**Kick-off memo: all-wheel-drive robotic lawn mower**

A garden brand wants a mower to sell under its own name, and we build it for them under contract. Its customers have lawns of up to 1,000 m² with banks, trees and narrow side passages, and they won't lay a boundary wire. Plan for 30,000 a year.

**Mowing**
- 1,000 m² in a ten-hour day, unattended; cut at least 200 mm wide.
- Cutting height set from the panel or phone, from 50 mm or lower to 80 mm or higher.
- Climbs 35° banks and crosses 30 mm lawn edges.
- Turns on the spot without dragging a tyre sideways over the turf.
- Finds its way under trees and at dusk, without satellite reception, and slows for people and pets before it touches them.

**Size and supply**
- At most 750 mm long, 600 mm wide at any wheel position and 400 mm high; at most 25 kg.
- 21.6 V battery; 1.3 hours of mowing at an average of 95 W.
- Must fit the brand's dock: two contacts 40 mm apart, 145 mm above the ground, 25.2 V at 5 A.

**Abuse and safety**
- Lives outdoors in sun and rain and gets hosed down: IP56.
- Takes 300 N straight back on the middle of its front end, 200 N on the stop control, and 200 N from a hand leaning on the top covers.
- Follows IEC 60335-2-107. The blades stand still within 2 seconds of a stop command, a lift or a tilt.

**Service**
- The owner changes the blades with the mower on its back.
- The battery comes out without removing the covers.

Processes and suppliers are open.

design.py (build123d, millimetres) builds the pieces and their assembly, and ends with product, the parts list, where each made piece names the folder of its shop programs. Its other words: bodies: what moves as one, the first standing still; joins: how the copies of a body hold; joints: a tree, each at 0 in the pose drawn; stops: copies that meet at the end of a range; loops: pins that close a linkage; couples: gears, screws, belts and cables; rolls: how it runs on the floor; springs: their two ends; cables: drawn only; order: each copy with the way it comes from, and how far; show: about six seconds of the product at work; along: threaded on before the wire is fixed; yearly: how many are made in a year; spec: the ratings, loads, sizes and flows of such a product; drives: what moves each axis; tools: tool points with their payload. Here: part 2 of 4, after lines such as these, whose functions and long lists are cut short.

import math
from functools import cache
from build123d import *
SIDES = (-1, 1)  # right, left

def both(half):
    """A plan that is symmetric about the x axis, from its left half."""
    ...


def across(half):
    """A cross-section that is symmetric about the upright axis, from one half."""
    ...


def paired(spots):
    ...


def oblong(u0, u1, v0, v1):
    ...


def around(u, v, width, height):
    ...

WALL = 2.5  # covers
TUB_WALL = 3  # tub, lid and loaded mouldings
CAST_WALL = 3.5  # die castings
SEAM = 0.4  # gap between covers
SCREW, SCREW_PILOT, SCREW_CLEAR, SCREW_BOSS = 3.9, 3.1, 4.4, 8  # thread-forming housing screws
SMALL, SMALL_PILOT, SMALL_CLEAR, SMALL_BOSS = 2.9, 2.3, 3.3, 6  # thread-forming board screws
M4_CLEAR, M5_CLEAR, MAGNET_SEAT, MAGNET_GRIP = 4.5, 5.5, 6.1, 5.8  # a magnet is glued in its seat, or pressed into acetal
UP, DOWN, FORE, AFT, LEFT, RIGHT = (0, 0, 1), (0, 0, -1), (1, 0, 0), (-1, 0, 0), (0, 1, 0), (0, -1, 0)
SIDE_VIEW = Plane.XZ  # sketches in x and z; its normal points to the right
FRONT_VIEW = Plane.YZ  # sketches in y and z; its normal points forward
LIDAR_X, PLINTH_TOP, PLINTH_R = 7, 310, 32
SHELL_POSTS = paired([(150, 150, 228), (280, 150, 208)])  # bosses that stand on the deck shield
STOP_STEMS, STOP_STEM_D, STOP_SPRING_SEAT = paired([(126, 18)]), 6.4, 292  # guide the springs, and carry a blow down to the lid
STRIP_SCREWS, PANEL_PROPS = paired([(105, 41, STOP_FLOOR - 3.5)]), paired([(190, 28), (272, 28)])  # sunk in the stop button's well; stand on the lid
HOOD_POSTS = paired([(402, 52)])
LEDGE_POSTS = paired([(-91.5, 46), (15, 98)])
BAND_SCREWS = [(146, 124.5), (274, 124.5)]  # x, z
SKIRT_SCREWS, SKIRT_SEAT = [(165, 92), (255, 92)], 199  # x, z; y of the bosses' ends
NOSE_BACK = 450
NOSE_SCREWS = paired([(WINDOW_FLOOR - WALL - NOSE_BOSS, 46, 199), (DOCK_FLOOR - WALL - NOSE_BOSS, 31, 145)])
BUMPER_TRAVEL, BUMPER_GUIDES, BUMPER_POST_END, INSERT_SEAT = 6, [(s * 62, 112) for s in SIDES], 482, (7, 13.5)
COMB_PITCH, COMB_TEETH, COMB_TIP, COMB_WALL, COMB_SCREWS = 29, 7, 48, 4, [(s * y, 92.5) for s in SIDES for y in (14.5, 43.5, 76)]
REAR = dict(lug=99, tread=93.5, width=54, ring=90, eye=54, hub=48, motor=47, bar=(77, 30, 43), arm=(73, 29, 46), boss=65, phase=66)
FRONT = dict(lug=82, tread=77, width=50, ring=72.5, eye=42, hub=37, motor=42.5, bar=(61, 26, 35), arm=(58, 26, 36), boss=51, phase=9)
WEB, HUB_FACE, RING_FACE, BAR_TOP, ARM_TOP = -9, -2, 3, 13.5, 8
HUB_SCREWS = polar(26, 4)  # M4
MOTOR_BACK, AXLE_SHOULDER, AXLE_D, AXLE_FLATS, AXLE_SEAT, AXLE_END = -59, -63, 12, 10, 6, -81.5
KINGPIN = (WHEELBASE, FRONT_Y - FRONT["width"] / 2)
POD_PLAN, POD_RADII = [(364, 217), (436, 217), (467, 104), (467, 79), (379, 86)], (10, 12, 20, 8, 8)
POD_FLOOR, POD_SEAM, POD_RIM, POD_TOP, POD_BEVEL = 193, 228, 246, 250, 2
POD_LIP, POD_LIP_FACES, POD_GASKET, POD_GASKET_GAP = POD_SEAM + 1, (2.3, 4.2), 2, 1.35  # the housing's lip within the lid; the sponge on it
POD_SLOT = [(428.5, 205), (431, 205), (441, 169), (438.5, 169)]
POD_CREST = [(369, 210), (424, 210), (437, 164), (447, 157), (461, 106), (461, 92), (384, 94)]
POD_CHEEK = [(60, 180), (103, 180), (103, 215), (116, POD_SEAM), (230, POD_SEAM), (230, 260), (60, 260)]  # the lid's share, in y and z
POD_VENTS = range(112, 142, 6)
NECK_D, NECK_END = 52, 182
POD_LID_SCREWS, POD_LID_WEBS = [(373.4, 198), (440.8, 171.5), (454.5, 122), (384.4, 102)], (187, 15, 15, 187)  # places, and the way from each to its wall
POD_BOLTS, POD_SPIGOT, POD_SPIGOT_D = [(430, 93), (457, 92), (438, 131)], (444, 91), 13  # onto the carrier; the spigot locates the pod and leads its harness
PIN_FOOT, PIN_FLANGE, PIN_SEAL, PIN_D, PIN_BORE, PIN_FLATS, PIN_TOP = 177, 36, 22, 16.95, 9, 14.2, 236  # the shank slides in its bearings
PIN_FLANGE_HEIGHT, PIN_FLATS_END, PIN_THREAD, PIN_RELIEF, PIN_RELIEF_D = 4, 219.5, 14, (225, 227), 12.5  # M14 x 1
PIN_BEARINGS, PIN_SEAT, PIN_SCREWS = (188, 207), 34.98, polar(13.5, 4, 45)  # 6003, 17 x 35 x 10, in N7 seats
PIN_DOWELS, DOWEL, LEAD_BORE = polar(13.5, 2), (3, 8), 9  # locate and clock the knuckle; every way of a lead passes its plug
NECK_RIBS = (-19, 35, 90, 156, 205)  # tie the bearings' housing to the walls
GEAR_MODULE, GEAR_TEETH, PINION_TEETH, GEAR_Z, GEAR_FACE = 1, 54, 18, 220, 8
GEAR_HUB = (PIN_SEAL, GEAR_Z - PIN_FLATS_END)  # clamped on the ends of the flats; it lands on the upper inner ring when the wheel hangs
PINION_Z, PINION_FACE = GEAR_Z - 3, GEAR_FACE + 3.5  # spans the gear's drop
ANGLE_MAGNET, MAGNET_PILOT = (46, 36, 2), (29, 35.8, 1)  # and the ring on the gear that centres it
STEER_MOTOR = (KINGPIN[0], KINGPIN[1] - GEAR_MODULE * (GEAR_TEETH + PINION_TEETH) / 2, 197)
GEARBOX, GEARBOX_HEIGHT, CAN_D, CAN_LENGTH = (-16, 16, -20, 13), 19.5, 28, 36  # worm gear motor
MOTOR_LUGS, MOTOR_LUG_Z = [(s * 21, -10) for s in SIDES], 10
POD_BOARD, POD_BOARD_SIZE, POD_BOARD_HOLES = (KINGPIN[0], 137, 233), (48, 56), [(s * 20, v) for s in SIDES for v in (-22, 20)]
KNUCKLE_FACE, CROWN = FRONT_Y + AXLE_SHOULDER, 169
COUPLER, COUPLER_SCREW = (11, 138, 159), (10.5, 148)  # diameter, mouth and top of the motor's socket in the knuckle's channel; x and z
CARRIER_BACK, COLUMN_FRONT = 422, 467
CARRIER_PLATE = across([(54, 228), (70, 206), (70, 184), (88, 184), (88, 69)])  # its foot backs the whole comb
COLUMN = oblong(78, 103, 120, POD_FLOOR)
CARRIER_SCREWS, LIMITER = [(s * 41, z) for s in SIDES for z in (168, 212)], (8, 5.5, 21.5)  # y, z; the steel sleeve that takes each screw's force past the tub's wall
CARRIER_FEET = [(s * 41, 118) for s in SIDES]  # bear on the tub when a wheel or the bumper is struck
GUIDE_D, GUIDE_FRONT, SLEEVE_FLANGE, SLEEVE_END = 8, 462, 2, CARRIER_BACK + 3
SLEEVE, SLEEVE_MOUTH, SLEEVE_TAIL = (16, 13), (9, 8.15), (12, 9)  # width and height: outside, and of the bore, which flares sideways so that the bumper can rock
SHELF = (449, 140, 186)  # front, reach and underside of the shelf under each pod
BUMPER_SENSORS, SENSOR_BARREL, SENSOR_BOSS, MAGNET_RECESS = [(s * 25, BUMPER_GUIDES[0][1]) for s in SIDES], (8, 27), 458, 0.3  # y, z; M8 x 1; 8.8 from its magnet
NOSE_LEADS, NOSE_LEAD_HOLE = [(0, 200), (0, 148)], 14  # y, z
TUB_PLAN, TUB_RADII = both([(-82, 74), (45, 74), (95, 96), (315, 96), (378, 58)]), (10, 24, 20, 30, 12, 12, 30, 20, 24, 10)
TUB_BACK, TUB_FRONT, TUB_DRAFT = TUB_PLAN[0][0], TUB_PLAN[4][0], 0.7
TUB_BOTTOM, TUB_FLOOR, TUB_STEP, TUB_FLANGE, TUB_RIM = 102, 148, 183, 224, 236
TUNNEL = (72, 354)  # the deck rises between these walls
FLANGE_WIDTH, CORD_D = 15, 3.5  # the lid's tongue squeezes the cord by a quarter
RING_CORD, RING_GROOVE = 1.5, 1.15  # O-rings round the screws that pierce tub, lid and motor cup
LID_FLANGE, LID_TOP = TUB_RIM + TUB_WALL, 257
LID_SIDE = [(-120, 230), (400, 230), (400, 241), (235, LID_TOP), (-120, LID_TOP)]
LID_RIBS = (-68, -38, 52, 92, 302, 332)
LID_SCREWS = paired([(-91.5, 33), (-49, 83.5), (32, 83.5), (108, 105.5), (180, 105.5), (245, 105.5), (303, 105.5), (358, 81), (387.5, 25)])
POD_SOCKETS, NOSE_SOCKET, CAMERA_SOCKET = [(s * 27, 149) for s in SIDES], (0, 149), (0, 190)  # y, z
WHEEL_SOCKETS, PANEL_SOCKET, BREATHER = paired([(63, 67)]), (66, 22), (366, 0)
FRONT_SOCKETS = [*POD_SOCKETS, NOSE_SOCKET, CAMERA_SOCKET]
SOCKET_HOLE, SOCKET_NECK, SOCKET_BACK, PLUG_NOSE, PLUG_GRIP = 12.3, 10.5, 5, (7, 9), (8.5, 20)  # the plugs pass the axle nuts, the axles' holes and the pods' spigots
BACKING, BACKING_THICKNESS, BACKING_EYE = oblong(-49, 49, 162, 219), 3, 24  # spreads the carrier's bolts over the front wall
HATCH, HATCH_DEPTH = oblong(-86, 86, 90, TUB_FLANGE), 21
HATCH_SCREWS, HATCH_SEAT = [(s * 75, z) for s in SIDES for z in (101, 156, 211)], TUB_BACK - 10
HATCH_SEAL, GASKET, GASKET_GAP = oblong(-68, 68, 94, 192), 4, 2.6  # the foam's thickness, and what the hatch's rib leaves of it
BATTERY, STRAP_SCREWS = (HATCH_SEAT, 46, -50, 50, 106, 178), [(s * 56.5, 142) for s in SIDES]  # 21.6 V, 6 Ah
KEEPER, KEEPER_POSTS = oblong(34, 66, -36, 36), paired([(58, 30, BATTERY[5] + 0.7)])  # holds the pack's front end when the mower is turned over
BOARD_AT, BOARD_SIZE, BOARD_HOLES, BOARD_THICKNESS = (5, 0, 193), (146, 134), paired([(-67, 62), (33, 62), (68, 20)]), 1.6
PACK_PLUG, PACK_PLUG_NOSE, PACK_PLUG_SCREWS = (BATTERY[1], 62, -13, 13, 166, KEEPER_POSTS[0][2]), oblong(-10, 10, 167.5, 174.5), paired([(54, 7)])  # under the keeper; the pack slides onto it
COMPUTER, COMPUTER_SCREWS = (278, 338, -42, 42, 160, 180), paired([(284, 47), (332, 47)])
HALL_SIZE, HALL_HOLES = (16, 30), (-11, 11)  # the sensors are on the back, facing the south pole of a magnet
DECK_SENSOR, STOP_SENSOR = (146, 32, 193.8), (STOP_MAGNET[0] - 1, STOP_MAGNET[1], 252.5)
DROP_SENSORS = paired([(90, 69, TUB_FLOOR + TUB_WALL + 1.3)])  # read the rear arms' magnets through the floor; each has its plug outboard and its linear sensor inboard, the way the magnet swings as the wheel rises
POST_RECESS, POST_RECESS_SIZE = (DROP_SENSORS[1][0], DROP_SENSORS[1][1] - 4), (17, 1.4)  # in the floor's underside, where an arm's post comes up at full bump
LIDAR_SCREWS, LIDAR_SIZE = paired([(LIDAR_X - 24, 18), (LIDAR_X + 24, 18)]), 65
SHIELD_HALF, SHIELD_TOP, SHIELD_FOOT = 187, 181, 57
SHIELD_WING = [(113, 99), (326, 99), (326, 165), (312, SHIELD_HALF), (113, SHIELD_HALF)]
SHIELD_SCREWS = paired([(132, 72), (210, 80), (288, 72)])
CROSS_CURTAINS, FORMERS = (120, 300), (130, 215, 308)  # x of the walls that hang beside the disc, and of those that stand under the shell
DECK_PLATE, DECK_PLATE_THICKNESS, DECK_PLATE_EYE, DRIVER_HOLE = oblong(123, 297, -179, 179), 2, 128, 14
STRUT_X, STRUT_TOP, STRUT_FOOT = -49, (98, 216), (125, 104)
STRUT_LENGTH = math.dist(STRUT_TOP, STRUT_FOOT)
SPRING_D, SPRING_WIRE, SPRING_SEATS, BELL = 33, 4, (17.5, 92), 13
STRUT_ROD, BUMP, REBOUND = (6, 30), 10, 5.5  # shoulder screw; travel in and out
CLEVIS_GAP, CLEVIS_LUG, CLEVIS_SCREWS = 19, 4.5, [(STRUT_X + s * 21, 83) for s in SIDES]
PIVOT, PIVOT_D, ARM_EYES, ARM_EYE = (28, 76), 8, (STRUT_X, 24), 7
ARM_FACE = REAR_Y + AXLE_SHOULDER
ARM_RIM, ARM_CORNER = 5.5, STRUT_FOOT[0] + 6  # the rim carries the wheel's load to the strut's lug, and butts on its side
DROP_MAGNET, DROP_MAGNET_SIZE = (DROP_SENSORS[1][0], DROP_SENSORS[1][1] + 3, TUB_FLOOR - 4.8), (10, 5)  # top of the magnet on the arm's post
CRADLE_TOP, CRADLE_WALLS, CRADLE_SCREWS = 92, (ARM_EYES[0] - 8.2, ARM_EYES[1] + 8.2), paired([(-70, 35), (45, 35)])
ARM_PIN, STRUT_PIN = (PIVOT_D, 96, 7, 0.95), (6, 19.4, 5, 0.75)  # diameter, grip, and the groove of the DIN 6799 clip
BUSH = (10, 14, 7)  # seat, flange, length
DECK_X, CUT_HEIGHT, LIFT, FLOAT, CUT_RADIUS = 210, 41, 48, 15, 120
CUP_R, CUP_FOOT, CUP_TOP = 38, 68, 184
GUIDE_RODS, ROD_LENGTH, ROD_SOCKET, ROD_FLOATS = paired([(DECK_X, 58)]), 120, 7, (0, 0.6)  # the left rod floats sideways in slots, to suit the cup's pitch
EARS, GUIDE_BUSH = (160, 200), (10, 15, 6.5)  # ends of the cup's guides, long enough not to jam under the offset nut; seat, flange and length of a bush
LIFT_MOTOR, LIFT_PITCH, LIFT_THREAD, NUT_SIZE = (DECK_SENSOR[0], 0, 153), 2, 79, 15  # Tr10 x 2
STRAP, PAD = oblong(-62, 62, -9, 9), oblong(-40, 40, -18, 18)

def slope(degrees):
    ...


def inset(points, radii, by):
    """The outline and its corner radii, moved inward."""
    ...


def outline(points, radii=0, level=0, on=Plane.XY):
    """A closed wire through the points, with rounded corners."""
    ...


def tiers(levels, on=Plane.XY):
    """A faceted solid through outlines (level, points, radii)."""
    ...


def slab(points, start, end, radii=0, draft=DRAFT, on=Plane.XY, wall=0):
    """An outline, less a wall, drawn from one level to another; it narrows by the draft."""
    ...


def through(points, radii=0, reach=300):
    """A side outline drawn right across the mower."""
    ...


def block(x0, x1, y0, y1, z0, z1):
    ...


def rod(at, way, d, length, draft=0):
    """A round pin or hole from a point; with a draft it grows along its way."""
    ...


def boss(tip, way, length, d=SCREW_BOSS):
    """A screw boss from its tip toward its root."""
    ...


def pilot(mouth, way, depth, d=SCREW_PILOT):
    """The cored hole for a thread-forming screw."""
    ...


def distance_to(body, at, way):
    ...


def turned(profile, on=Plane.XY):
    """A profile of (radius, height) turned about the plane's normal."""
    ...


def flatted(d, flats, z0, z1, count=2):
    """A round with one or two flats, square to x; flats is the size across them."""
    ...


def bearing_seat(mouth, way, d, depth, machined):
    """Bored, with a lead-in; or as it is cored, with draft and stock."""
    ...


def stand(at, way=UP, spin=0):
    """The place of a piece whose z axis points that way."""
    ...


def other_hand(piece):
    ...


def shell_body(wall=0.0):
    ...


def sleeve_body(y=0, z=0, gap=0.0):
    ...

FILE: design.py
def make_hub_motor_case(wheel):
    r, spigot, face = wheel["motor"], wheel["hub"] - TUB_WALL - 0.15, HUB_FACE - TUB_WALL
    with BuildPart() as case:
        add(turned([(0, face), (spigot - 0.6, face), (spigot, face - 0.6), (spigot, WEB - 1), (r - 1, WEB - 1), (r, WEB - 2), (r, MOTOR_BACK + 6), (r - 6, MOTOR_BACK), (10.1, MOTOR_BACK), (10.1, -20), (0, -20)]))
        add([rod((x, y, face), DOWN, 4, 9) for x, y in HUB_SCREWS], mode=Mode.SUBTRACT)
    return case.part


def make_hub_motor_axle():
    with BuildPart() as axle:
        add([rod((0, 0, -20.1), DOWN, 20, -20.1 - AXLE_SHOULDER), flatted(AXLE_D, AXLE_FLATS, AXLE_END, AXLE_SHOULDER)])
        add(rod((0, 0, AXLE_END), UP, 6, 12), mode=Mode.SUBTRACT)
    return axle.part


# ---------------------------------------------------------------- steering
def pod_cheek(gap=0.0):
    """The lid's share of the pod; with a gap, what is cut from the housing. The upright edge leans by each one's draft."""
    foot, (y, z), *rest = POD_CHEEK
    return slab([foot, (y + (0.6 if gap else -0.6), z), *rest], 320, 510, (0, 0, 4, 4, 0, 0, 0), 0, FRONT_VIEW, -gap)


def pod_lid_body(wall=0.0):
    plan = inset(POD_PLAN, POD_RADII, wall)
    sides = tiers([(POD_FLOOR + SEAM - wall, *inset(*plan, -0.5)), (POD_RIM - 2 - wall * 0.6, *inset(*plan, 0.3)), (POD_RIM - wall, *inset(*plan, 2.3 - wall * 0.6))])
    brow = slab([(60, 180), (60, 222), (93, POD_TOP + 4), (230, POD_TOP + 4), (230, 180)], 340, 490, 0, 0, FRONT_VIEW, wall)
    return sides.fuse(slab(POD_CREST, POD_RIM - 1 - wall, POD_TOP - wall, 6, 25, wall=wall * 0.6)) & brow


def make_left_pod_lid():
    land = POD_LIP + POD_GASKET_GAP
    with BuildPart() as lid:
        add(pod_lid_body())
        add(pod_lid_body(2), mode=Mode.SUBTRACT)
        add(pod_cheek(), mode=Mode.INTERSECT)
        # the land that presses the gasket, and the screws' bosses, which stop on the housing
        add((slab(POD_PLAN, land, POD_TOP, POD_RADII, 0, wall=1.2) - slab(POD_PLAN, land, POD_TOP, POD_RADII, 0.6, wall=3.6)) & pod_lid_body(0.8))
        outboard = slab(POD_PLAN, POD_LIP, land, POD_RADII, 0) - slab(POD_PLAN, POD_LIP, land, POD_RADII, 0, wall=POD_LIP_FACES[1])
        add([(boss((x, y, POD_LIP), UP, 24, 7.6) & pod_lid_body(1)) - outboard for x, y in POD_LID_SCREWS])
        add([pilot((x, y, POD_LIP), UP, 14.5, SMALL_PILOT) for x, y in POD_LID_SCREWS], mode=Mode.SUBTRACT)
        add(slab(POD_SLOT, POD_RIM + 1, POD_RIM - 0.7, 1, 5), mode=Mode.SUBTRACT)
    return lid.part


def pod_gasket_edges():
    return [inset(POD_PLAN, POD_RADII, by) for by in (POD_LIP_FACES[0] - 0.1, POD_LIP_FACES[1])]


def make_pod_gasket():
    outer, inner = pod_gasket_edges()
    with BuildPart() as gasket:
        with BuildSketch():
            add(Face(outline(*outer)))
            add(Face(outline(*inner)), mode=Mode.SUBTRACT)
        extrude(amount=POD_GASKET, dir=UP)
    return gasket.part


def make_right_pod_lid():
    return other_hand(make_left_pod_lid())


def pod_body(wall=0.0):
    side = (POD_SEAM - POD_FLOOR - POD_BEVEL) * slope(0.7)
    return tiers([(z, *inset(POD_PLAN, POD_RADII, wall + by)) for z, by in ((POD_SEAM, 0), (POD_FLOOR + POD_BEVEL + wall / 2, side), (POD_FLOOR + wall, side + POD_BEVEL - wall / 2))])


def pod_inner_body(wall=0.0):
    """The housing's lip, and its inboard end, which lie within the lid."""
    return slab(POD_PLAN, POD_LIP, POD_FLOOR + wall, POD_RADII, 0.7, wall=wall + POD_LIP_FACES[0])


def pod_room():
    return slab(POD_PLAN, POD_LIP + 1, POD_FLOOR + TUB_WALL, POD_RADII, 0.7, wall=POD_LIP_FACES[1])


def pod_vents():
    """Slanted grooves in the front face."""
    grooves = [slab([(y, 198), (y + 2.5, 198), (y + 7.3, 206), (y + 4.8, 206)], 468, 450, 0, 0.6, FRONT_VIEW) for y in POD_VENTS]
    return [groove - pod_body(1.3) for groove in grooves]


def motor_lugs():
    return [(STEER_MOTOR[0] + u, STEER_MOTOR[1] + v, STEER_MOTOR[2] + MOTOR_LUG_Z) for u, v in MOTOR_LUGS]


def pod_board_posts():
    return [(POD_BOARD[0] + u, POD_BOARD[1] + v, POD_BOARD[2]) for u, v in POD_BOARD_HOLES]


def pod_seats():
    """Mouth, way in and depth of the lower and the upper bearing's seat."""
    lower, upper = PIN_BEARINGS
    return [(NECK_END, UP, lower + 10 - NECK_END), (upper + 10, DOWN, 10)]


def make_left_pod(machined=True):
    floor, (lower, upper) = POD_FLOOR + 1, PIN_BEARINGS
    axis = Plane((*KINGPIN, 0))
    with BuildPart() as pod:
        add(pod_body().cut(pod_cheek(SEAM)).fuse(pod_inner_body()))
        add([pod_room(), *pod_vents()], mode=Mode.SUBTRACT)
        add(turned([(0, NECK_END), (20.5, NECK_END), (20.7, floor), (20.9, floor + 2), (20.5, upper + 10), (0, upper + 10)], axis))
        add(turned([(NECK_D / 2 - 2.2, PIN_FOOT + 1), (NECK_D / 2 - 0.3, PIN_FOOT + 1), (NECK_D / 2, floor), (NECK_D / 2 - 2.5, floor)], axis))
        add([slab(oblong(19, 48, -1.1, 1.1), upper + 8, floor, draft=-1).moved(axis.location * Rot(0, 0, a)) & pod_inner_body(0.8) for a in NECK_RIBS])
        well = slab(oblong(-5, 9, -5, 5), POD_LIP, floor, (4.5, 0, 0, 4.5), -0.6)
        add([well.moved(Pos(x, y, 0) * Rot(0, 0, a)) & pod_inner_body(0.6) for (x, y), a in zip(POD_LID_SCREWS, POD_LID_WEBS)])
        add([boss(at, DOWN, at[2] - floor, SMALL_BOSS) for at in motor_lugs() + pod_board_posts()])
        add(slab(oblong(-12, 0, -2.9, 2.9), POD_SEAM - 3, floor, 0, -0.6).moved(Pos(*pod_board_posts()[0][:2], 0)) & pod_inner_body(1))  # ties the nearest post to the wall
        add(rod((*POD_SPIGOT, POD_FLOOR + 1), DOWN, POD_SPIGOT_D - 0.2, 9, -1))
        add([rod((*KINGPIN, lower), UP, 31.4, upper + 1 - lower, -1.2), *(bearing_seat((*KINGPIN, z), way, PIN_SEAT, depth, machined) for z, way, depth in pod_seats())], mode=Mode.SUBTRACT)
        # each lid screw's well, hole and O-ring seat
        add([hole for x, y in POD_LID_SCREWS for hole in (rod((x, y, POD_SEAM - TUB_WALL), DOWN, 6.2, 40, 0.6), rod((x, y, POD_LIP - RING_GROOVE), DOWN, SMALL_CLEAR, 4, 3),
                                                          rod((x, y, POD_LIP - RING_GROOVE), UP, 6.5, RING_GROOVE, 3))], mode=Mode.SUBTRACT)
        add([pilot(at, DOWN, 8.6, SMALL_PILOT + 0.25) for at in motor_lugs() + pod_board_posts()], mode=Mode.SUBTRACT)
        add([rod((*POD_SPIGOT, POD_FLOOR - 8), UP, LEAD_BORE, 8 + TUB_WALL, 1.5), *(rod((x, y, POD_FLOOR), UP, M4_CLEAR, TUB_WALL) for x, y in POD_BOLTS)], mode=Mode.SUBTRACT)
    return pod.part


def make_right_pod(machined=True):
    return other_hand(make_left_pod(machined))


def kingpin_profile():
    """The outside, from the threaded end to the flange."""
    lower, flange, neck = PIN_BEARINGS[0], PIN_FOOT + PIN_FLANGE_HEIGHT, PIN_RELIEF[0]
    return [(PIN_THREAD / 2 - 0.8, PIN_TOP), (PIN_THREAD / 2, PIN_TOP - 0.8), (PIN_THREAD / 2, neck), (PIN_D / 2 - 0.5, neck), (PIN_D / 2, neck - 0.5), (PIN_D / 2, lower),
            (PIN_SEAL / 2 - 0.5, lower), (PIN_SEAL / 2, lower - 0.5), (PIN_SEAL / 2, flange), (PIN_FLANGE / 2, flange), (PIN_FLANGE / 2, PIN_FOOT)]


def make_kingpin():
    with BuildPart() as pin:
        with BuildSketch(Plane.XZ):
            Polygon(*kingpin_profile(), (PIN_BORE / 2 + 1, PIN_FOOT), (PIN_BORE / 2, PIN_FOOT + 1), (PIN_BORE / 2, PIN_TOP - 0.5), (PIN_BORE / 2 + 0.5, PIN_TOP), align=None)
            with Locations((PIN_RELIEF_D / 2, PIN_RELIEF[0])):
                Rectangle(2, PIN_RELIEF[1] - PIN_RELIEF[0], align=(Align.MIN, Align.MIN), mode=Mode.SUBTRACT)
        revolve(axis=Axis.Z)
        add([block(s * PIN_FLATS / 2, s * PIN_D, -PIN_D, PIN_D, PIN_FLATS_END, PIN_TOP) for s in SIDES], mode=Mode.SUBTRACT)
        add([rod((x, y, PIN_FOOT), UP, d, PIN_FLANGE_HEIGHT) for spots, d in ((PIN_SCREWS, 4), (PIN_DOWELS, DOWEL[0])) for x, y in spots], mode=Mode.SUBTRACT)
    return pin.part


def teeth(count, backlash=0.12):
    """The outline of an involute spur gear, with a tooth on the x axis."""
    pitch = GEAR_MODULE * count / 2
    base, tip, root = pitch * math.cos(math.radians(20)), pitch + GEAR_MODULE, pitch - 1.25 * GEAR_MODULE
    involute = lambda r: math.tan(math.acos(min(base / r, 1))) - math.acos(min(base / r, 1))
    half = lambda r: (math.pi * GEAR_MODULE / 2 - backlash) / (2 * pitch) + involute(pitch) - involute(r)
    spot = lambda r, k, s: Vector(r * math.cos(2 * math.pi * k / count + s * half(r)), r * math.sin(2 * math.pi * k / count + s * half(r)))
    edges = []
    for k in range(count):
        edges += [Edge.make_three_point_arc(spot(root, k, -1), spot(pitch, k, -1), spot(tip, k, -1)), Edge.make_line(spot(tip, k, -1), spot(tip, k, 1)),
                  Edge.make_three_point_arc(spot(tip, k, 1), spot(pitch, k, 1), spot(root, k, 1)), Edge.make_line(spot(root, k, 1), spot(root, k + 1, -1))]
    return Face(Wire(edges))


def gear_bore(z0, z1):
    return flatted(PIN_D + 0.1, PIN_FLATS + 0.1, z0, z1)


def pinion_bore(z0, z1):
    """Slips on the motor's flatted 6 shaft; the flat drives, and retaining compound holds it."""
    return flatted(6.1, 5.6, z0, z1, 1)


def magnet_pilot():
    inner, outer, height = MAGNET_PILOT
    lean = height * slope(10)
    return turned([(inner / 2, GEAR_FACE), (outer / 2, GEAR_FACE), (outer / 2 - lean, GEAR_FACE + height), (inner / 2 + lean, GEAR_FACE + height)])


def make_steering_gear():
    with BuildPart() as gear:
        extrude(teeth(GEAR_TEETH), GEAR_FACE, dir=UP)
        add([rod((0, 0, 0), DOWN, *GEAR_HUB), magnet_pilot()])
        add(gear_bore(-GEAR_HUB[1], GEAR_FACE), mode=Mode.SUBTRACT)
    return gear.part


def make_steering_pinion():
    with BuildPart() as pinion:
        extrude(teeth(PINION_TEETH), PINION_FACE, dir=UP)
        add(pinion_bore(0, PINION_FACE), mode=Mode.SUBTRACT)
    return pinion.part


def make_gear_motor_case():
    with BuildPart() as case:
        add(slab(oblong(*GEARBOX), 0, GEARBOX_HEIGHT, 4, 0))
        add(rod((0, GEARBOX[2], CAN_D / 2), RIGHT, CAN_D, CAN_LENGTH))
        add(slab(oblong(MOTOR_LUGS[0][0] - 3.5, MOTOR_LUGS[1][0] + 3.5, MOTOR_LUGS[0][1] - 4, MOTOR_LUGS[0][1] + 4), MOTOR_LUG_Z, MOTOR_LUG_Z + 2.5, 3, 0))
        add([rod((0, 0, 8), UP, 8.1, GEARBOX_HEIGHT), *(rod((u, v, 0), UP, SMALL_CLEAR, 20) for u, v in MOTOR_LUGS)], mode=Mode.SUBTRACT)
    return case.part


def make_steering_motor_shaft():
    seat = PINION_Z - STEER_MOTOR[2]
    with BuildPart() as shaft:
        add([rod((0, 0, 8.1), UP, 8, seat - 8.1), flatted(6, 5.5, seat, seat + PINION_FACE, 1)])
    return shaft.part


def crown_holes():
    """The cable's slot, and the holes for the kingpin's screws and dowels."""
    slot = slab(oblong(-4, 4, KNUCKLE_FACE - KINGPIN[1] - 22, 4.5), PIN_FOOT + 1, CROWN - 1, 3, 2)
    return [slot, *(rod((x, y, CROWN - 1), UP, d, PIN_FOOT - CROWN + 2) for spots, d in ((PIN_SCREWS, M4_CLEAR), (PIN_DOWELS, DOWEL[0] + 0.1)) for x, y in spots)]


def knuckle_axle_hole():
    at, half = (0, KNUCKLE_FACE - KINGPIN[1], FRONT["lug"]), AXLE_FLATS / 2 + 0.05
    return rod(at, RIGHT, AXLE_D + 0.1, AXLE_SEAT, 1) & slab(oblong(-half, half, at[2] - 9, at[2] + 9), -at[1], AXLE_SEAT - at[1], 0, -1, SIDE_VIEW)


def crown_underside(y):
    """It rises outward by its draft."""
    return CROWN + (y + KINGPIN[1] - KNUCKLE_FACE) * slope(0.6)


def make_knuckle():
    """About the kingpin; the wheel lies toward +y. The cable rises in the channel on the inboard side."""
    face, axle = KNUCKLE_FACE - KINGPIN[1], FRONT["lug"]
    leg, radii = across([(24, PIN_FOOT), (24, 140), (19, axle - 19)]), (3, 40, 17, 17, 40, 3)
    with BuildPart() as knuckle:
        add(slab(leg, -face, -face + 20, radii, 2, SIDE_VIEW))
        add(slab(leg, -face + 25, -face + AXLE_SEAT, radii, 2, SIDE_VIEW, 4), mode=Mode.SUBTRACT)
        crown = slab(both([(face - 1, 24), (0, 22), (21, 12)]), CROWN - 1, PIN_FOOT, (0, 30, 14, 14, 30, 0), 0).rotate(Axis.Z, 90)
        add(crown & slab(oblong(-23.5, 23.5, crown_underside(face - 1), PIN_FOOT + 5), -face + 1, -30, 0, 0.6, SIDE_VIEW))
        add([knuckle_axle_hole(), *crown_holes(), rod((COUPLER_SCREW[0], face, COUPLER_SCREW[1]), RIGHT, 2.55, AXLE_SEAT)], mode=Mode.SUBTRACT)
    return knuckle.part


def carrier_body(wall=0.0):
    columns = [slab([(s * y, z) for y, z in COLUMN], CARRIER_BACK - wall, COLUMN_FRONT - wall, 4, 1.2, FRONT_VIEW, wall) for s in SIDES]
    if wall:
        columns = [c & slab(oblong(-120, 120, 0, POD_FLOOR - 7), CARRIER_BACK - 5, COLUMN_FRONT, 0, 1.2, FRONT_VIEW) for c in columns]
    return slab(CARRIER_PLATE, CARRIER_BACK - wall, NOSE_BACK - wall, 5, 1.5, FRONT_VIEW, wall).fuse(*columns)


def carrier_seat(z):
    """Where the carrier's boss at that height meets the tub's."""
    return round(on_front_wall(0, z + LIMITER[0] / 2, TUB_WALL)[0] + LIMITER[2], 2)


def gusset(s, wall=0.0):
    """Braces the shelf against the column."""
    corners = [(s * 100, SHELF[2] + 3), (s * 100, 156), (s * 130, SHELF[2] + 3)]
    return slab(corners, CARRIER_BACK - wall, SHELF[0] - 1 - wall, 0, 1.2, FRONT_VIEW, wall)


def guide_slot(y, z):
    return slab(around(y, z, SLEEVE_TAIL[0] + 0.5, SLEEVE_TAIL[1] + 0.5), SLEEVE_END, CARRIER_BACK, 4.3, 3, FRONT_VIEW)


def make_front_carrier(machined=True):
    plate = NOSE_BACK - CAST_WALL
    with BuildPart() as carrier:
        add(carrier_body())
        add([slab(oblong(s * 100, s * SHELF[1], SHELF[2], POD_FLOOR), CARRIER_BACK, SHELF[0], 2, 1.2, FRONT_VIEW) for s in SIDES])
        add([gusset(s) for s in SIDES])
        add([gusset(s, TUB_WALL + 0.5) for s in SIDES], mode=Mode.SUBTRACT)
        # a flat, raised seat for each pod
        add([slab(oblong(s * 83, s * (SHELF[1] - 3), POD_FLOOR - 3, POD_FLOOR), CARRIER_BACK, SHELF[0], 0, 0, FRONT_VIEW) for s in SIDES])
        add([slab(oblong(s * 83, s * 98, POD_FLOOR - 3, POD_FLOOR), CARRIER_BACK, COLUMN_FRONT, 0, 0, FRONT_VIEW) for s in SIDES])
        add([rod((x, y, z), AFT, 14, x - plate - 1, 1.5) for x, y, z in NOSE_SCREWS])
        add([carrier_body(CAST_WALL), *(rod((x - CAST_WALL, y, z), AFT, 8.4, x - NOSE_BACK + 1, 1.5) for x, y, z in NOSE_SCREWS)], mode=Mode.SUBTRACT)
        add([rod((carrier_seat(z), y, z), FORE, 13, plate + 1 - carrier_seat(z), 1.2) for y, z in CARRIER_SCREWS + CARRIER_FEET])
        add([rod((CARRIER_BACK, y, z), FORE, SLEEVE[0] + 3, plate + 1 - CARRIER_BACK, 1.2) for y, z in BUMPER_GUIDES])
        add([rod((GUIDE_FRONT - SLEEVE_FLANGE, y, z), AFT, SLEEVE[0] + 4.5, GUIDE_FRONT - SLEEVE_FLANGE - plate - 1, 1.2) for y, z in BUMPER_GUIDES])
        add([hole for y, z in BUMPER_GUIDES for hole in (sleeve_body(y, z), guide_slot(y, z))], mode=Mode.SUBTRACT)
        add([rod((plate - 4, y, z), FORE, 9, 5, 3) for y, z in COMB_SCREWS])
        add([rod((SENSOR_BOSS, y, z), AFT, 14, SENSOR_BOSS - plate - 1, 1.5) for y, z in BUMPER_SENSORS])
        add([rod((carrier_seat(z) + floor, y, z), FORE, 6.5, 56, 1.2) for spots, floor in ((CARRIER_SCREWS, 19), (CARRIER_FEET, 5)) for y, z in spots], mode=Mode.SUBTRACT)
        add([*(rod(at, AFT, SCREW_CLEAR, 4) for at in NOSE_SCREWS), *(rod((plate, y, z), FORE, NOSE_LEAD_HOLE, CAST_WALL) for y, z in NOSE_LEADS)], mode=Mode.SUBTRACT)
        if machined:
            add([*(rod((NOSE_BACK, y, z), AFT, 3.4, 8) for y, z in COMB_SCREWS), *(rod((plate, y, z), FORE, SENSOR_BARREL[0], SENSOR_BOSS - plate) for y, z in BUMPER_SENSORS)], mode=Mode.SUBTRACT)
            add([rod((carrier_seat(z), y, z), FORE, d, depth) for y, z in CARRIER_SCREWS for d, depth in ((5, 13), (4.2, 15))], mode=Mode.SUBTRACT)
            add([rod((x, y, POD_FLOOR), DOWN, 4, 9) for x, y in paired(POD_BOLTS)] + [rod((x, y, POD_FLOOR), DOWN, POD_SPIGOT_D, 9) for x, y in paired([POD_SPIGOT])], mode=Mode.SUBTRACT)
    return carrier.part


# ---------------------------------------------------------------- tub
def tub_ring(outer, inner, z0, z1, draft=TUB_DRAFT):
    """A wall round the tub, between two distances from its outer face."""
    return slab(TUB_PLAN, z0, z1, TUB_RADII, draft, wall=-outer) - slab(TUB_PLAN, z0, z1, TUB_RADII, -draft, wall=-inner)


def tub_body(wall=0.0):
    rear, front = TUNNEL[0] - wall, TUNNEL[1] + wall
    tunnel = through([(rear - 2, 90), (rear, TUB_FLOOR + wall), (front, TUB_FLOOR + wall), (front + 2, 90)], (0, 3 + wall, 3 + wall, 0))
    steps = [slab(oblong(-120, x, s * 55, s * 140), 90, z + wall, 8, TUB_DRAFT, wall=-wall) for s in SIDES for x, z in ((51, TUB_STEP), (90, TUB_FLOOR))]
    return slab(TUB_PLAN, TUB_FLANGE, TUB_BOTTOM + wall, TUB_RADII, TUB_DRAFT, wall=wall).cut(tunnel, *steps)


def on_front_wall(y, z, depth=0.0):
    return (TUB_FRONT - (TUB_FLANGE - z) * slope(TUB_DRAFT) - depth, y, z)


def tub_front_holes():
    """For the sockets; for the sleeves of the carrier's bolts, each with the seat of its O-ring; and the hollows of the feet."""
    holes = [rod((TUB_FRONT - 6, y, z), FORE, d, 30) for spots, d in ((FRONT_SOCKETS, SOCKET_HOLE), (CARRIER_SCREWS, LIMITER[0] + 0.1)) for y, z in spots]
    return holes + [rod((carrier_seat(z) - RING_GROOVE, y, z), FORE, LIMITER[0] + 3.6, 3) for y, z in CARRIER_SCREWS] + [rod((TUB_FRONT, y, z), FORE, 8.5, 24, 0.6) for y, z in CARRIER_FEET]


def rod_socket(x, y, mouth, floor, play):
    """With a lead-in; it is longer across the mower by the play each way."""
    lead = mouth + math.copysign(1.4, floor - mouth)
    return tiers([(z, around(x, y, d, d + 2 * play), d / 2 - 0.05) for z, d in ((mouth, 10.6), (lead, 8.15), (floor, 8.05))])


def hall_screws(at, along):
    return [(at[0] + u * along[0], at[1] + u * along[1], at[2]) for u in HALL_HOLES]


def drop_sensor_screws():
    return [spot for at in DROP_SENSORS for spot in hall_screws(at, FORE)]


def battery_door():
    return slab(oblong(BATTERY[2] - 0.6, BATTERY[3] + 0.6, BATTERY[4] - 0.3, BATTERY[5] + 1), TUB_BACK + 6, TUB_BACK - 1, 2, -1, FRONT_VIEW)


def lift_lugs():
    return [(LIFT_MOTOR[0] + v, u, LIFT_MOTOR[2] + MOTOR_LUG_Z) for u, v in MOTOR_LUGS]


def board_posts():
    return [(BOARD_AT[0] + u, v, BOARD_AT[2]) for u, v in BOARD_HOLES]

def make_tub():
    floor, ledge = TUB_FLOOR + TUB_WALL, TUB_FLANGE + TUB_WALL
    rim_bosses = [(x, y, TUB_RIM) for x, y in LID_SCREWS + LEDGE_POSTS[:2] + paired(CLEVIS_SCREWS)]
    small_posts = [*((at, TUB_STEP + TUB_WALL if at[0] < BATTERY[1] else floor) for at in board_posts()), *((at, floor) for at in lift_lugs()), *(((x, y, COMPUTER[4]), floor) for x, y in COMPUTER_SCREWS),
                   *(((x, y, z - BOARD_THICKNESS), floor) for x, y, z in hall_screws(DECK_SENSOR, FORE)), *((at, TUB_BOTTOM + TUB_WALL) for at in KEEPER_POSTS)]
    with BuildPart() as tub:
        add(tub_body())
        add(tiers([(z, oblong(TUB_BACK, TUB_BACK + t, -half, half), 0) for z, t, half in ((HATCH[0][1], 2.4, 84.5), (TUB_FLANGE, 3.8, 86))]))
        add(tub_body(TUB_WALL), mode=Mode.SUBTRACT)
        # flange, with two ribs for the cord seal between them
        add([tub_ring(FLANGE_WIDTH, -TUB_WALL, TUB_FLANGE, ledge), *(slab(oblong(380, x + 7, y - 7, y + 7), TUB_FLANGE, ledge, 6) for x, y in HOOD_POSTS)])
        add([tub_ring(-0.9, -TUB_WALL + 0.05, ledge, TUB_RIM), tub_ring(5, 2.9, ledge, TUB_RIM), *(boss(at, DOWN, TUB_RIM - ledge + 1, 10) for at in rim_bosses)])
        add([pilot((x, y, TUB_RIM), DOWN, 11.2) for x, y in LID_SCREWS] + [pilot((x, y, TUB_FLANGE), UP, 10.5) for x, y in paired(CLEVIS_SCREWS)], mode=Mode.SUBTRACT)
        add([slab(oblong(x - 0.9, x + 0.9, s * 94, s * 110), SHIELD_TOP + 3, TUB_FLANGE + 1, draft=-0.6) & slab(across([(96, SHIELD_TOP + 3), (110, TUB_FLANGE + 1)]), 100, 320, 0, 0, FRONT_VIEW)
             for x in range(125, 300, 35) for s in SIDES])
        add([slab(oblong(STRUT_X + 28.8, STRUT_X + 31.2, s * 72, s * 88), TUB_STEP + 3, TUB_FLANGE + 1, draft=-0.6) & slab(across([(73, TUB_STEP + 3), (88, TUB_FLANGE + 1)]), -40, 0, 0, 0, FRONT_VIEW) for s in SIDES])
        add([rod((x, y, TUB_FLANGE), UP, SCREW_CLEAR, TUB_RIM - TUB_FLANGE, 0.6) for x, y in LEDGE_POSTS[:2]] + [rod((x, y, TUB_FLANGE), UP, SCREW_CLEAR + 0.05, 1) for x, y in LEDGE_POSTS[:2]], mode=Mode.SUBTRACT)
        # floor: collar of the deck's cup, sockets of its guide rods, posts and ribs
        add([rod((DECK_X, 0, floor + 6), DOWN, 2 * CUP_R + 12, 7, 1), *(rod((x, y, floor + ROD_SOCKET), DOWN, 14.6, ROD_SOCKET + 1, 1) for x, y in GUIDE_RODS)])
        add([boss(at, DOWN, at[2] - foot + 1, SMALL_BOSS) for at, foot in small_posts] + [boss((x, y, floor + 11), DOWN, 12) for x, y in SHIELD_SCREWS])
        add([slab(oblong(x - 1.1, x + 1.1, s * y, s * 94), floor - 1, floor + 9) for x, y in ((168, 30), (256, 30)) for s in SIDES])
        add([slab(oblong(TUB_BACK + 5, BATTERY[1] + 4, y - 1.2, y + 1.2), TUB_BOTTOM + 2, BATTERY[4]) for y in (-30, 0, 30)])
        add([slab(oblong(BATTERY[1] + 2, 70, y - 1.4, y + 1.4), TUB_BOTTOM + 2, TUB_FLOOR - 1, draft=0.6) for y in (-30, 0, 30)])
        add([boss((x, y, CRADLE_TOP), UP, TUB_BOTTOM + 1 - CRADLE_TOP, 9) for x, y in CRADLE_SCREWS])
        add([part for x, y, z in drop_sensor_screws() for part in (boss((x, y, z), DOWN, 2, SMALL_BOSS), boss((x, y, TUB_FLOOR - 3.5), UP, 4, SMALL_BOSS - 0.4))])
        add([pilot(at, DOWN, 6.2, SMALL_PILOT) for at in drop_sensor_screws()], mode=Mode.SUBTRACT)
        add([rod((x, y, TUB_FLOOR), UP, *POST_RECESS_SIZE, -10) for x, y in paired([POST_RECESS])], mode=Mode.SUBTRACT)
        # bosses of the hatch, the battery strap and the front carrier
        add([boss((HATCH_SEAT, y, z), FORE, 11, 7.4) for y, z in HATCH_SCREWS + STRAP_SCREWS] + [boss((carrier_seat(z), y, z), AFT, carrier_seat(z) - TUB_FRONT + 2, 15) for y, z in CARRIER_SCREWS + CARRIER_FEET])
        add([pilot((HATCH_SEAT, y, z), FORE, 10.7) for y, z in HATCH_SCREWS + STRAP_SCREWS] + [battery_door(), *tub_front_holes()], mode=Mode.SUBTRACT)
        add([pilot(at, DOWN, min(max(at[2] - foot, 8.6), 18), SMALL_PILOT) for at, foot in small_posts] + [pilot((x, y, TUB_FLOOR), UP, 12) for x, y in SHIELD_SCREWS]
            + [pilot((x, y, CRADLE_TOP), UP, 11) for x, y in CRADLE_SCREWS] + [rod_socket(x, y, floor + ROD_SOCKET, floor, play) for (x, y), play in zip(GUIDE_RODS, ROD_FLOATS)], mode=Mode.SUBTRACT)
        holes = [(DECK_X, 0, TUB_FLOOR, 2 * CUP_R + 7), *((x, y, TUB_FLOOR, SOCKET_HOLE) for x, y in WHEEL_SOCKETS), (*BREATHER, TUB_BOTTOM, 8), *((x, y, TUB_FLANGE, SCREW_CLEAR) for x, y in HOOD_POSTS)]
        add([rod((x, y, z), UP, d, 10 if d > 20 else TUB_WALL) for x, y, z, d in holes], mode=Mode.SUBTRACT)
    return tub.part


def make_cord_seal():
    path = outline(*inset(TUB_PLAN, TUB_RADII, -1), TUB_FLANGE + TUB_WALL + CORD_D / 2)
    with BuildPart() as seal:
        with BuildSketch(Plane(path @ 0, z_dir=path % 0)):
            Circle(CORD_D / 2)
        sweep(path=path)
    return seal.part


def lid_top(x):
    (x1, z1), (x0, z0) = LID_SIDE[2:4]
    return min(z0, z0 + (z1 - z0) * (x - x0) / (x1 - x0))


def lid_body(wall=0.0):
    return slab(TUB_PLAN, TUB_RIM, LID_TOP + 2, TUB_RADII, 8, wall=wall) & through([(x, z - wall) for x, z in LID_SIDE])


def make_lid():
    rod_top, room = TUB_FLOOR + TUB_WALL + ROD_LENGTH + 0.3, EARS[1] + LIFT + FLOAT + 2
    seats = [(x, y, z - WALL) for x, y, z in STRIP_SCREWS]
    sensor = hall_screws(STOP_SENSOR, LEFT)
    with BuildPart() as lid:
        add([lid_body(), slab(TUB_PLAN, TUB_RIM, LID_FLANGE, TUB_RADII, wall=-FLANGE_WIDTH)])
        add([slab(oblong(x - 7, x + 7, y - math.copysign(15, y), y + math.copysign(7, y)), TUB_RIM, LID_FLANGE, 6) for x, y in LEDGE_POSTS[2:]])
        add(lid_body(TUB_WALL), mode=Mode.SUBTRACT)
        add([slab(oblong(x - 1, x + 1, -100, 100), LID_TOP, lid_top(x) - 11, draft=1) & lid_body(1) for x in LID_RIBS])
        add(tub_ring(2.1, -0.1, TUB_RIM, TUB_FLANGE + TUB_WALL + 0.75 * CORD_D))
        add(slab(around(STOP_STEMS[0][0], 0, 2.4, 200), LID_TOP, TUB_RIM + 2) & lid_body(1))
        add([turned([(6.2, LID_TOP - 1), (7.8, LID_TOP - 1), (7.7, LID_TOP + 3), (6.6, LID_TOP + 3), (6.2, LID_TOP + 1)], Plane((x, y, 0))) for x, y in STOP_STEMS])
        add([turned([(0, LID_TOP - 1), (11.2, LID_TOP - 1), (11, room + WALL), (7.2, room + WALL), (7, rod_top + WALL), (0, rod_top + WALL)], Plane((x, y, 0))) for x, y in GUIDE_RODS])
        add([rod((x, y, room), DOWN, 16.8, room - LID_TOP + 4, 1) for x, y in GUIDE_RODS] + [rod((x, y, LID_TOP), DOWN, 6.6, RING_GROOVE) for x, y in LIDAR_SCREWS], mode=Mode.SUBTRACT)
        add([boss(at, DOWN, at[2] - LID_TOP + 1) for at in seats] + [rod((x, y, z + 10.5), DOWN, SMALL_BOSS, 10.5 - 3, 1) for x, y, z in sensor] + [boss(at, UP, 3, SMALL_BOSS) for at in sensor])
        add([rod_socket(x, y, room, rod_top, play) for (x, y), play in zip(GUIDE_RODS, ROD_FLOATS)] + [pilot(at, DOWN, at[2] - LID_TOP) for at in seats] + [pilot(at, UP, 8.6, SMALL_PILOT) for at in sensor], mode=Mode.SUBTRACT)
        holes = [*((x, y, SCREW_CLEAR) for x, y in LID_SCREWS + LEDGE_POSTS), *((x, y, 3.4) for x, y in LIDAR_SCREWS), (LIDAR_X, 0, 18), (*PANEL_SOCKET, SOCKET_HOLE)]
        add([rod((x, y, TUB_RIM), UP, d, 25) for x, y, d in holes], mode=Mode.SUBTRACT)
    return lid.part


def hatch_body(wall=0.0):
    plan = slab(oblong(TUB_BACK - HATCH_DEPTH, 0, -87, 87), 80, 230, 17, 0, wall=wall)
    return slab(HATCH, TUB_BACK - SEAM + wall, TUB_BACK - 30, 5, 1, FRONT_VIEW, wall + SEAM) & plan


def make_battery_hatch():
    back = TUB_BACK - HATCH_DEPTH
    with BuildPart() as hatch:
        add(hatch_body())
        add(hatch_body(WALL), mode=Mode.SUBTRACT)
        add(slab(HATCH_SEAL, back + 1, TUB_BACK - GASKET_GAP, 8, 0.6, FRONT_VIEW, 1.8) - slab(HATCH_SEAL, back + 1, TUB_BACK - GASKET_GAP, 8, -0.6, FRONT_VIEW, 4.2))
        add([boss((HATCH_SEAT, y, z), AFT, 12, 12.4) & hatch_body(1) for y, z in HATCH_SCREWS])
        add([rod((HATCH_SEAT - TUB_WALL, y, z), AFT, 8.2, 12, 1) for y, z in HATCH_SCREWS] + [rod((HATCH_SEAT, y, z), AFT, SCREW_CLEAR, 3) for y, z in HATCH_SCREWS], mode=Mode.SUBTRACT)
    return hatch.part


def make_hatch_gasket():
    with BuildPart() as gasket:
        with BuildSketch():
            add(Face(outline(HATCH_SEAL, 8)))
            add(Face(outline(*inset(HATCH_SEAL, 8, 6))), mode=Mode.SUBTRACT)
        extrude(amount=GASKET, dir=UP)
    return gasket.part


def make_battery_strap():
    with BuildPart() as strap:
        with BuildSketch():
            add(Face(outline(STRAP, 3)))
            with Locations([(y, 0) for y, _ in STRAP_SCREWS]):
                Circle(SCREW_CLEAR / 2, mode=Mode.SUBTRACT)
        extrude(amount=1.5)
    return strap.part


def make_battery_pad():
    with BuildPart() as pad:
        with BuildSketch():
            add(Face(outline(PAD, 4)))
        extrude(amount=3)
    return pad.part


def make_board(size, holes, d=3.2):
    with BuildPart() as board:
        with BuildSketch():
            RectangleRounded(*size, 2)
            with Locations(*holes):
                Circle(d / 2, mode=Mode.SUBTRACT)
        extrude(amount=BOARD_THICKNESS)
    return board.part


def make_control_board():
    return make_board(BOARD_SIZE, BOARD_HOLES)


def make_pod_board():
    return make_board(POD_BOARD_SIZE, POD_BOARD_HOLES)


def make_hall_board():
    return make_board(HALL_SIZE, [(0, v) for v in HALL_HOLES])


def shield_wing(s, wall=0.0):
    """An open-bottomed box; its outer face is upright, for the bands and skirts to bear on."""
    plan = [(x, s * (y + 4 * (y == SHIELD_HALF))) for x, y in SHIELD_WING]
    box = slab(plan, TUB_FLOOR - TUB_WALL - wall, SHIELD_TOP - wall, (6, 6, 10, 0, 0), 1.5, wall=wall)
    return box & block(100, 340, 0, s * (SHIELD_HALF - wall / 2), 100, 200)


def curtain(z):
    """The thickness of the wall that hangs from each wing."""
    return 2.4 + (z - SHIELD_FOOT) * slope(0.65)


def former(x, s):
    """A rib that stands on a wing and ends just under the shell's flank."""
    inner, outer = ((y, distance_to(shell_body(WALL), (x + 2, y, 0), UP) - 2) for y in (116, 180))
    section = slab([(s * y, z) for y, z in ((inner[0] - 2, SHIELD_TOP - 1), inner, outer, (outer[0] + 2, SHIELD_TOP - 1))], x - 3, x + 3, 0, 0, FRONT_VIEW)
    return section & slab(oblong(x - 1.9, x + 1.9, -200, 200), SHIELD_TOP - 1, 270, draft=0.6)


def shield_side_holes(s):
    return [rod((x, s * (SHIELD_HALF - 6), z), (0, s, 0), SCREW_CLEAR, 20) for x, z in BAND_SCREWS + SKIRT_SCREWS]


def make_deck_shield():
    under, (rear, front) = TUB_FLOOR - TUB_WALL, (SHIELD_WING[0][0], SHIELD_WING[1][0])
    with BuildPart() as shield:
        add([slab(oblong(rear + 1, front - 1, -102, 102), under, TUB_FLOOR), *(shield_wing(s) for s in SIDES)])
        add([shield_wing(s, TUB_WALL) for s in SIDES], mode=Mode.SUBTRACT)
        for s in SIDES:
            add(tiers([(z, oblong(rear + 2 + cut, 313.3 - cut, s * (SHIELD_HALF - curtain(z)), s * SHIELD_HALF), 0) for z, cut in ((SHIELD_FOOT, 1.5), (SHIELD_TOP - 1, 0))]))
            add([slab(oblong(x - 1, x + 1, s * 102.5, s * (SHIELD_HALF - 2)), SHIELD_FOOT, SHIELD_TOP - 1, draft=-0.55) for x in CROSS_CURTAINS])
            add([former(x, s) for x in FORMERS])
            add([boss((x, s * SKIRT_SEAT, z), (0, -s, 0), SKIRT_SEAT - SHIELD_HALF + 1, 9) for x, z in SKIRT_SCREWS])
            add([slab(oblong(x - 1.2, x + 1.2, s * 101, s * (SHIELD_HALF - 1)), SHIELD_TOP - 1, under + 6, draft=0.7) for x in (185, 240)])
        add([rod(at, DOWN, 13, at[2] - SHIELD_TOP + 1, 1) for at in SHELL_POSTS] + [rod((DECK_X, 0, under - 2), UP, 124, 3, 20)])
        add([rod((x, y, z - TUB_WALL), DOWN, 8.4, 50, 1) for x, y, z in SHELL_POSTS] + [rod(at, DOWN, SCREW_CLEAR, 4) for at in SHELL_POSTS], mode=Mode.SUBTRACT)
        add([rod((DECK_X, 0, TUB_FLOOR - 2), UP, 119, 3), rod((DECK_X, 0, under - 3), UP, 107, 5), *(rod((x, y, under), UP, SCREW_CLEAR, 4) for x, y in SHIELD_SCREWS)], mode=Mode.SUBTRACT)
        add([hole for s in SIDES for hole in shield_side_holes(s)], mode=Mode.SUBTRACT)
    return shield.part


def deck_plate_holes():
    return [(DECK_X, 0, DECK_PLATE_EYE), *((x, y, M4_CLEAR) for x, y in SHIELD_SCREWS), *((x, y, DRIVER_HOLE) for x, y, _ in SHELL_POSTS)]


def keeper_holes():
    return [(x, y, SMALL_CLEAR) for x, y, *_ in KEEPER_POSTS + PACK_PLUG_SCREWS]


def backing_holes():
    return [(*CAMERA_SOCKET, BACKING_EYE), *((y, z, M5_CLEAR) for y, z in CARRIER_SCREWS)]


def pierced_plate(corners, radius, holes, thickness):
    with BuildPart() as plate:
        with BuildSketch():
            add(Face(outline(corners, radius)))
            for x, y, d in holes:
                with Locations((x, y)):
                    Circle(d / 2, mode=Mode.SUBTRACT)
        extrude(amount=thickness, dir=UP)
    return plate.part


def make_deck_plate():
    """Carries the shield's wings when someone leans on the shell, clamps the shield round the bellows' flange, and keeps stones off the tub."""
    return pierced_plate(DECK_PLATE, 6, deck_plate_holes(), DECK_PLATE_THICKNESS)


def make_battery_keeper():
    return pierced_plate(KEEPER, 4, keeper_holes(), 1.5)


def make_backing_plate():
    return pierced_plate(BACKING, 5, backing_holes(), BACKING_THICKNESS)


# ---------------------------------------------------------------- rear suspension
def make_cradle(machined=True):
    y, z = PIVOT
    with BuildPart() as cradle:
        add(slab(oblong(-78, 53, -44, 44), CRADLE_TOP, CRADLE_TOP - 4, 7, 2))
        for x in CRADLE_WALLS:
            wall = slab(oblong(x - 3.3, x + 3.3, -42, 42), CRADLE_TOP - 1, z - 11, 2, 1.5)
            add(wall & slab(across([(45, CRADLE_TOP), (y + 9, z - 10)]), -90, 60, (0, 9, 9, 0), 0, FRONT_VIEW))
        add([slab(oblong(*CRADLE_WALLS, v - 2, v + 2), CRADLE_TOP - 1, z - 4, draft=1.5) for v in (-10, 10)])
        add([rod((u, v, CRADLE_TOP), DOWN, SCREW_CLEAR, 4) for u, v in CRADLE_SCREWS], mode=Mode.SUBTRACT)
        if machined:
            add([rod((-70, s * y, z), FORE, PIVOT_D, 110) for s in SIDES], mode=Mode.SUBTRACT)
    return cradle.part


def axle_hole(at):
    return flatted(AXLE_D + 0.2, AXLE_FLATS + 0.15, -AXLE_SEAT - 2, 4).moved(stand(at, LEFT))


def make_left_arm(machined=True):
    (y, z), (rear, front), half = PIVOT, ARM_EYES, ARM_EYE / 2
    plan, radii = [(rear - half + 1, y + 14), (front + half - 1, y + 14), (front + half - 1, ARM_FACE - 0.5), (-20, ARM_FACE - 0.5), (rear - half + 1, ARM_CORNER)], (3, 3, 6, 12, 12)
    with BuildPart() as arm:
        add([slab(plan, z, z + 10, radii, 1.5), slab(plan, z, z - 4, radii, 1.5)])
        add(slab(plan, z, z + 11, radii, -2, wall=ARM_RIM), mode=Mode.SUBTRACT)
        add([slab(oblong(rear, front, v - 1.8, v + 1.8), z - 1, z + 8, draft=2) for v in (80, 118)])
        beams = {front: [(y - 10, z), (y - 7, z + 10), (50, z + 10), (120, z + 22), (ARM_FACE - 1.5, z + 22), (ARM_FACE - 1, z), (ARM_FACE - 1.2, z - 4), (60, z - 4), (y + 6, z - 10), (y - 7, z - 10)],
                 rear: [(y - 10, z), (y - 7, z + 10), (50, z + 10), (STRUT_FOOT[0] - 14, z + 20), (STRUT_FOOT[0] - 6, STRUT_FOOT[1] + 8), (STRUT_FOOT[0] + 8, STRUT_FOOT[1] + 8), (136, z), (135.8, z - 4), (60, z - 4), (y + 6, z - 10), (y - 7, z - 10)]}
        for x, side in beams.items():
            strip = oblong(x - half, x + half, 0, 200)
            blade = tiers([(z - 12, inset(strip, 0, 0.2)[0], 0), (z, strip, 0), (z + 42, inset(strip, 0, 0.7)[0], 0)])
            add(blade & slab(side, -60, 40, 0, 0, FRONT_VIEW))
        axle = REAR["lug"]
        plate = tiers([(v, oblong(-30, 30, ARM_FACE - AXLE_SEAT + (v - axle + 9) * slope(0.6), ARM_FACE), 0) for v in (z, axle + 20)])
        add(plate & through([(-20, z), (22, z), (22 - 4, axle + 16), (-16, axle + 16)], (0, 0, 14, 14)))
        add(axle_hole((0, ARM_FACE, axle)), mode=Mode.SUBTRACT)
        # an outrigger, and on it the post that holds the lift sensor's magnet under the tub's floor
        (u, v, top), (d, height) = DROP_MAGNET, DROP_MAGNET_SIZE
        add([slab(oblong(front, u, v - 2.2, v + 2.2), z, end, draft=1.5) for end in (z + 9, z - 4)] + [rod((u, v, z), way, 15.4, length, -0.8) for way, length in ((UP, top - z), (DOWN, 4))])
        add([rod((u, v, z - 4), UP, 9.6, top - z + 4, -0.8), rod((u, v, top - height), UP, d + 0.1, height, 1.5)], mode=Mode.SUBTRACT)
        if machined:
            add([rod((-60, y, z), FORE, BUSH[0], 100), rod((rear - 5, *STRUT_FOOT), FORE, 6.1, 10)], mode=Mode.SUBTRACT)
    return arm.part


def make_right_arm(machined=True):
    return other_hand(make_left_arm(machined))


def make_bush():
    seat, flange, length = BUSH
    with BuildPart() as bush:
        with BuildSketch(Plane.XZ):
            Polygon((4.4, 1), (flange / 2, 1), (flange / 2, 0), (seat / 2 + 0.04, 0), (seat / 2 + 0.04, 0.4 - length), (seat / 2 - 0.3, -length), (4.1, -length), (4.1, 0.7), align=None)
        revolve(axis=Axis.Z)
    return bush.part


def pin_profile(d, grip, width):
    """A headed pin, along -z from under its head."""
    r, end = d / 2 - 0.02, -grip - width - 2.5
    return [(0, 2.5), (r + 1.6, 2.5), (r + 2, 2.1), (r + 2, 0), (r, 0), (r, end + 0.6), (r - 0.6, end), (0, end)]


def clevis_pin(d, grip, groove, width):
    with BuildPart() as pin:
        with BuildSketch(Plane.XZ):
            Polygon(*pin_profile(d, grip, width), align=None)
            with Locations((groove / 2, -grip)):
                Rectangle(d, width, align=(Align.MIN, Align.MAX), mode=Mode.SUBTRACT)
        revolve(axis=Axis.Z)
    return pin.part


def make_arm_pin():
    return clevis_pin(*ARM_PIN)


def make_strut_pin():
    return clevis_pin(*STRUT_PIN)


def strut_foot_hole():
    return rod((-30, 0, 0), FORE, 6.1, 60)


def make_strut_foot():
    """About its lower pin. The rod's head runs in the wide bore and ends the rebound; the tube's end ends the bump."""
    seat, shoulder = SPRING_SEATS[0], SPRING_SEATS[1] - 8
    top, stop = shoulder - BUMP, shoulder - STRUT_ROD[1] + REBOUND
    with BuildPart() as foot:
        add(turned([(5.75, seat - 3.5), (17.5, seat - 3.5), (17.4, seat), (12.3, seat), (12.2, seat + 3), (10.4, seat + 3), (10.3, seat), (8.4, seat), (7.9, stop + 2), (6.6, stop + 5), (6.4, top),
                    (3.4, top), (3.1, top - 0.4), (3.1, stop), (5.2, stop)]))
        for s in SIDES:
            lug = slab(oblong(s * 5.6, s * 9.7, -12, 12), seat - 3, -9, draft=0.6)
            add(lug & slab(across([(10, seat), (7.5, -8)]), -12, 12, (0, 7, 7, 0), 0, FRONT_VIEW))
        add(strut_foot_hole(), mode=Mode.SUBTRACT)
    return foot.part


def make_strut_head(machined=True):
    seat = SPRING_SEATS[1]
    with BuildPart() as head:
        add(turned([(0, seat - 8), (5.4, seat - 8), (5.7, seat), (10, seat), (10.2, seat - 3), (12.1, seat - 3), (12.3, seat), (17, seat), (17.5, seat - BELL),
                    (19.7, seat - BELL), (19.4, seat), (17, seat + 3), (10, seat + 5), (0, seat + 5)]))
        eye = slab(oblong(-3.7, 3.7, -12, 12), seat + 3, STRUT_LENGTH + 9, draft=0.8)
        add(eye & slab(across([(7.5, STRUT_LENGTH + 8), (9.5, seat + 2)]), -5, 5, (7, 0, 0, 7), 0, FRONT_VIEW))
        if machined:
            add([rod((-5, 0, STRUT_LENGTH), FORE, 6.1, 10), rod((0, 0, seat - 8), UP, 5, 12), rod((0, 0, seat + 4), UP, 4.2, 2.5)], mode=Mode.SUBTRACT)
    return head.part


def make_clevis(machined=True):
    """About the strut's upper pin; the tub lies toward -y."""
    top, inner = TUB_FLANGE - STRUT_TOP[1], CLEVIS_SCREWS[0][1] - STRUT_TOP[0]
    with BuildPart() as clevis:
        add(slab(oblong(-27, 27, inner - 6.5, inner + 5), top, top - 3, 3, 2))
        for s in SIDES:
            lug = slab(oblong(s * (CLEVIS_GAP / 2 - 0.1), s * (CLEVIS_GAP / 2 + CLEVIS_LUG + 0.1), -30, 20), top, -10, draft=0.8)
            add(lug & slab([(inner - 6, top), (8.5, top), (8, -8), (-7, -8), (inner - 5.8, top - 4)], -20, 20, (0, 0, 8, 8, 0), 0, FRONT_VIEW))
        add([rod((x - STRUT_X, inner, top), DOWN, SCREW_CLEAR, 3) for x, _ in CLEVIS_SCREWS], mode=Mode.SUBTRACT)
        if machined:
            add(rod((-20, 0, 0), FORE, 6.1, 40), mode=Mode.SUBTRACT)
    return clevis.part


# ---------------------------------------------------------------- cutting deck
def cup_body(wall=0.0):
    return rod((0, 0, CUP_FOOT + wall), UP, 2 * (CUP_R - wall), CUP_TOP - CUP_FOOT, 0.6)


def cup_notch():
    return slab([(-5, CUP_TOP + 1), (-4, 164), (4, 164), (5, CUP_TOP + 1)], -30, -50, (0, 3, 3, 0), 0, SIDE_VIEW).rotate(Axis.Z, 45)
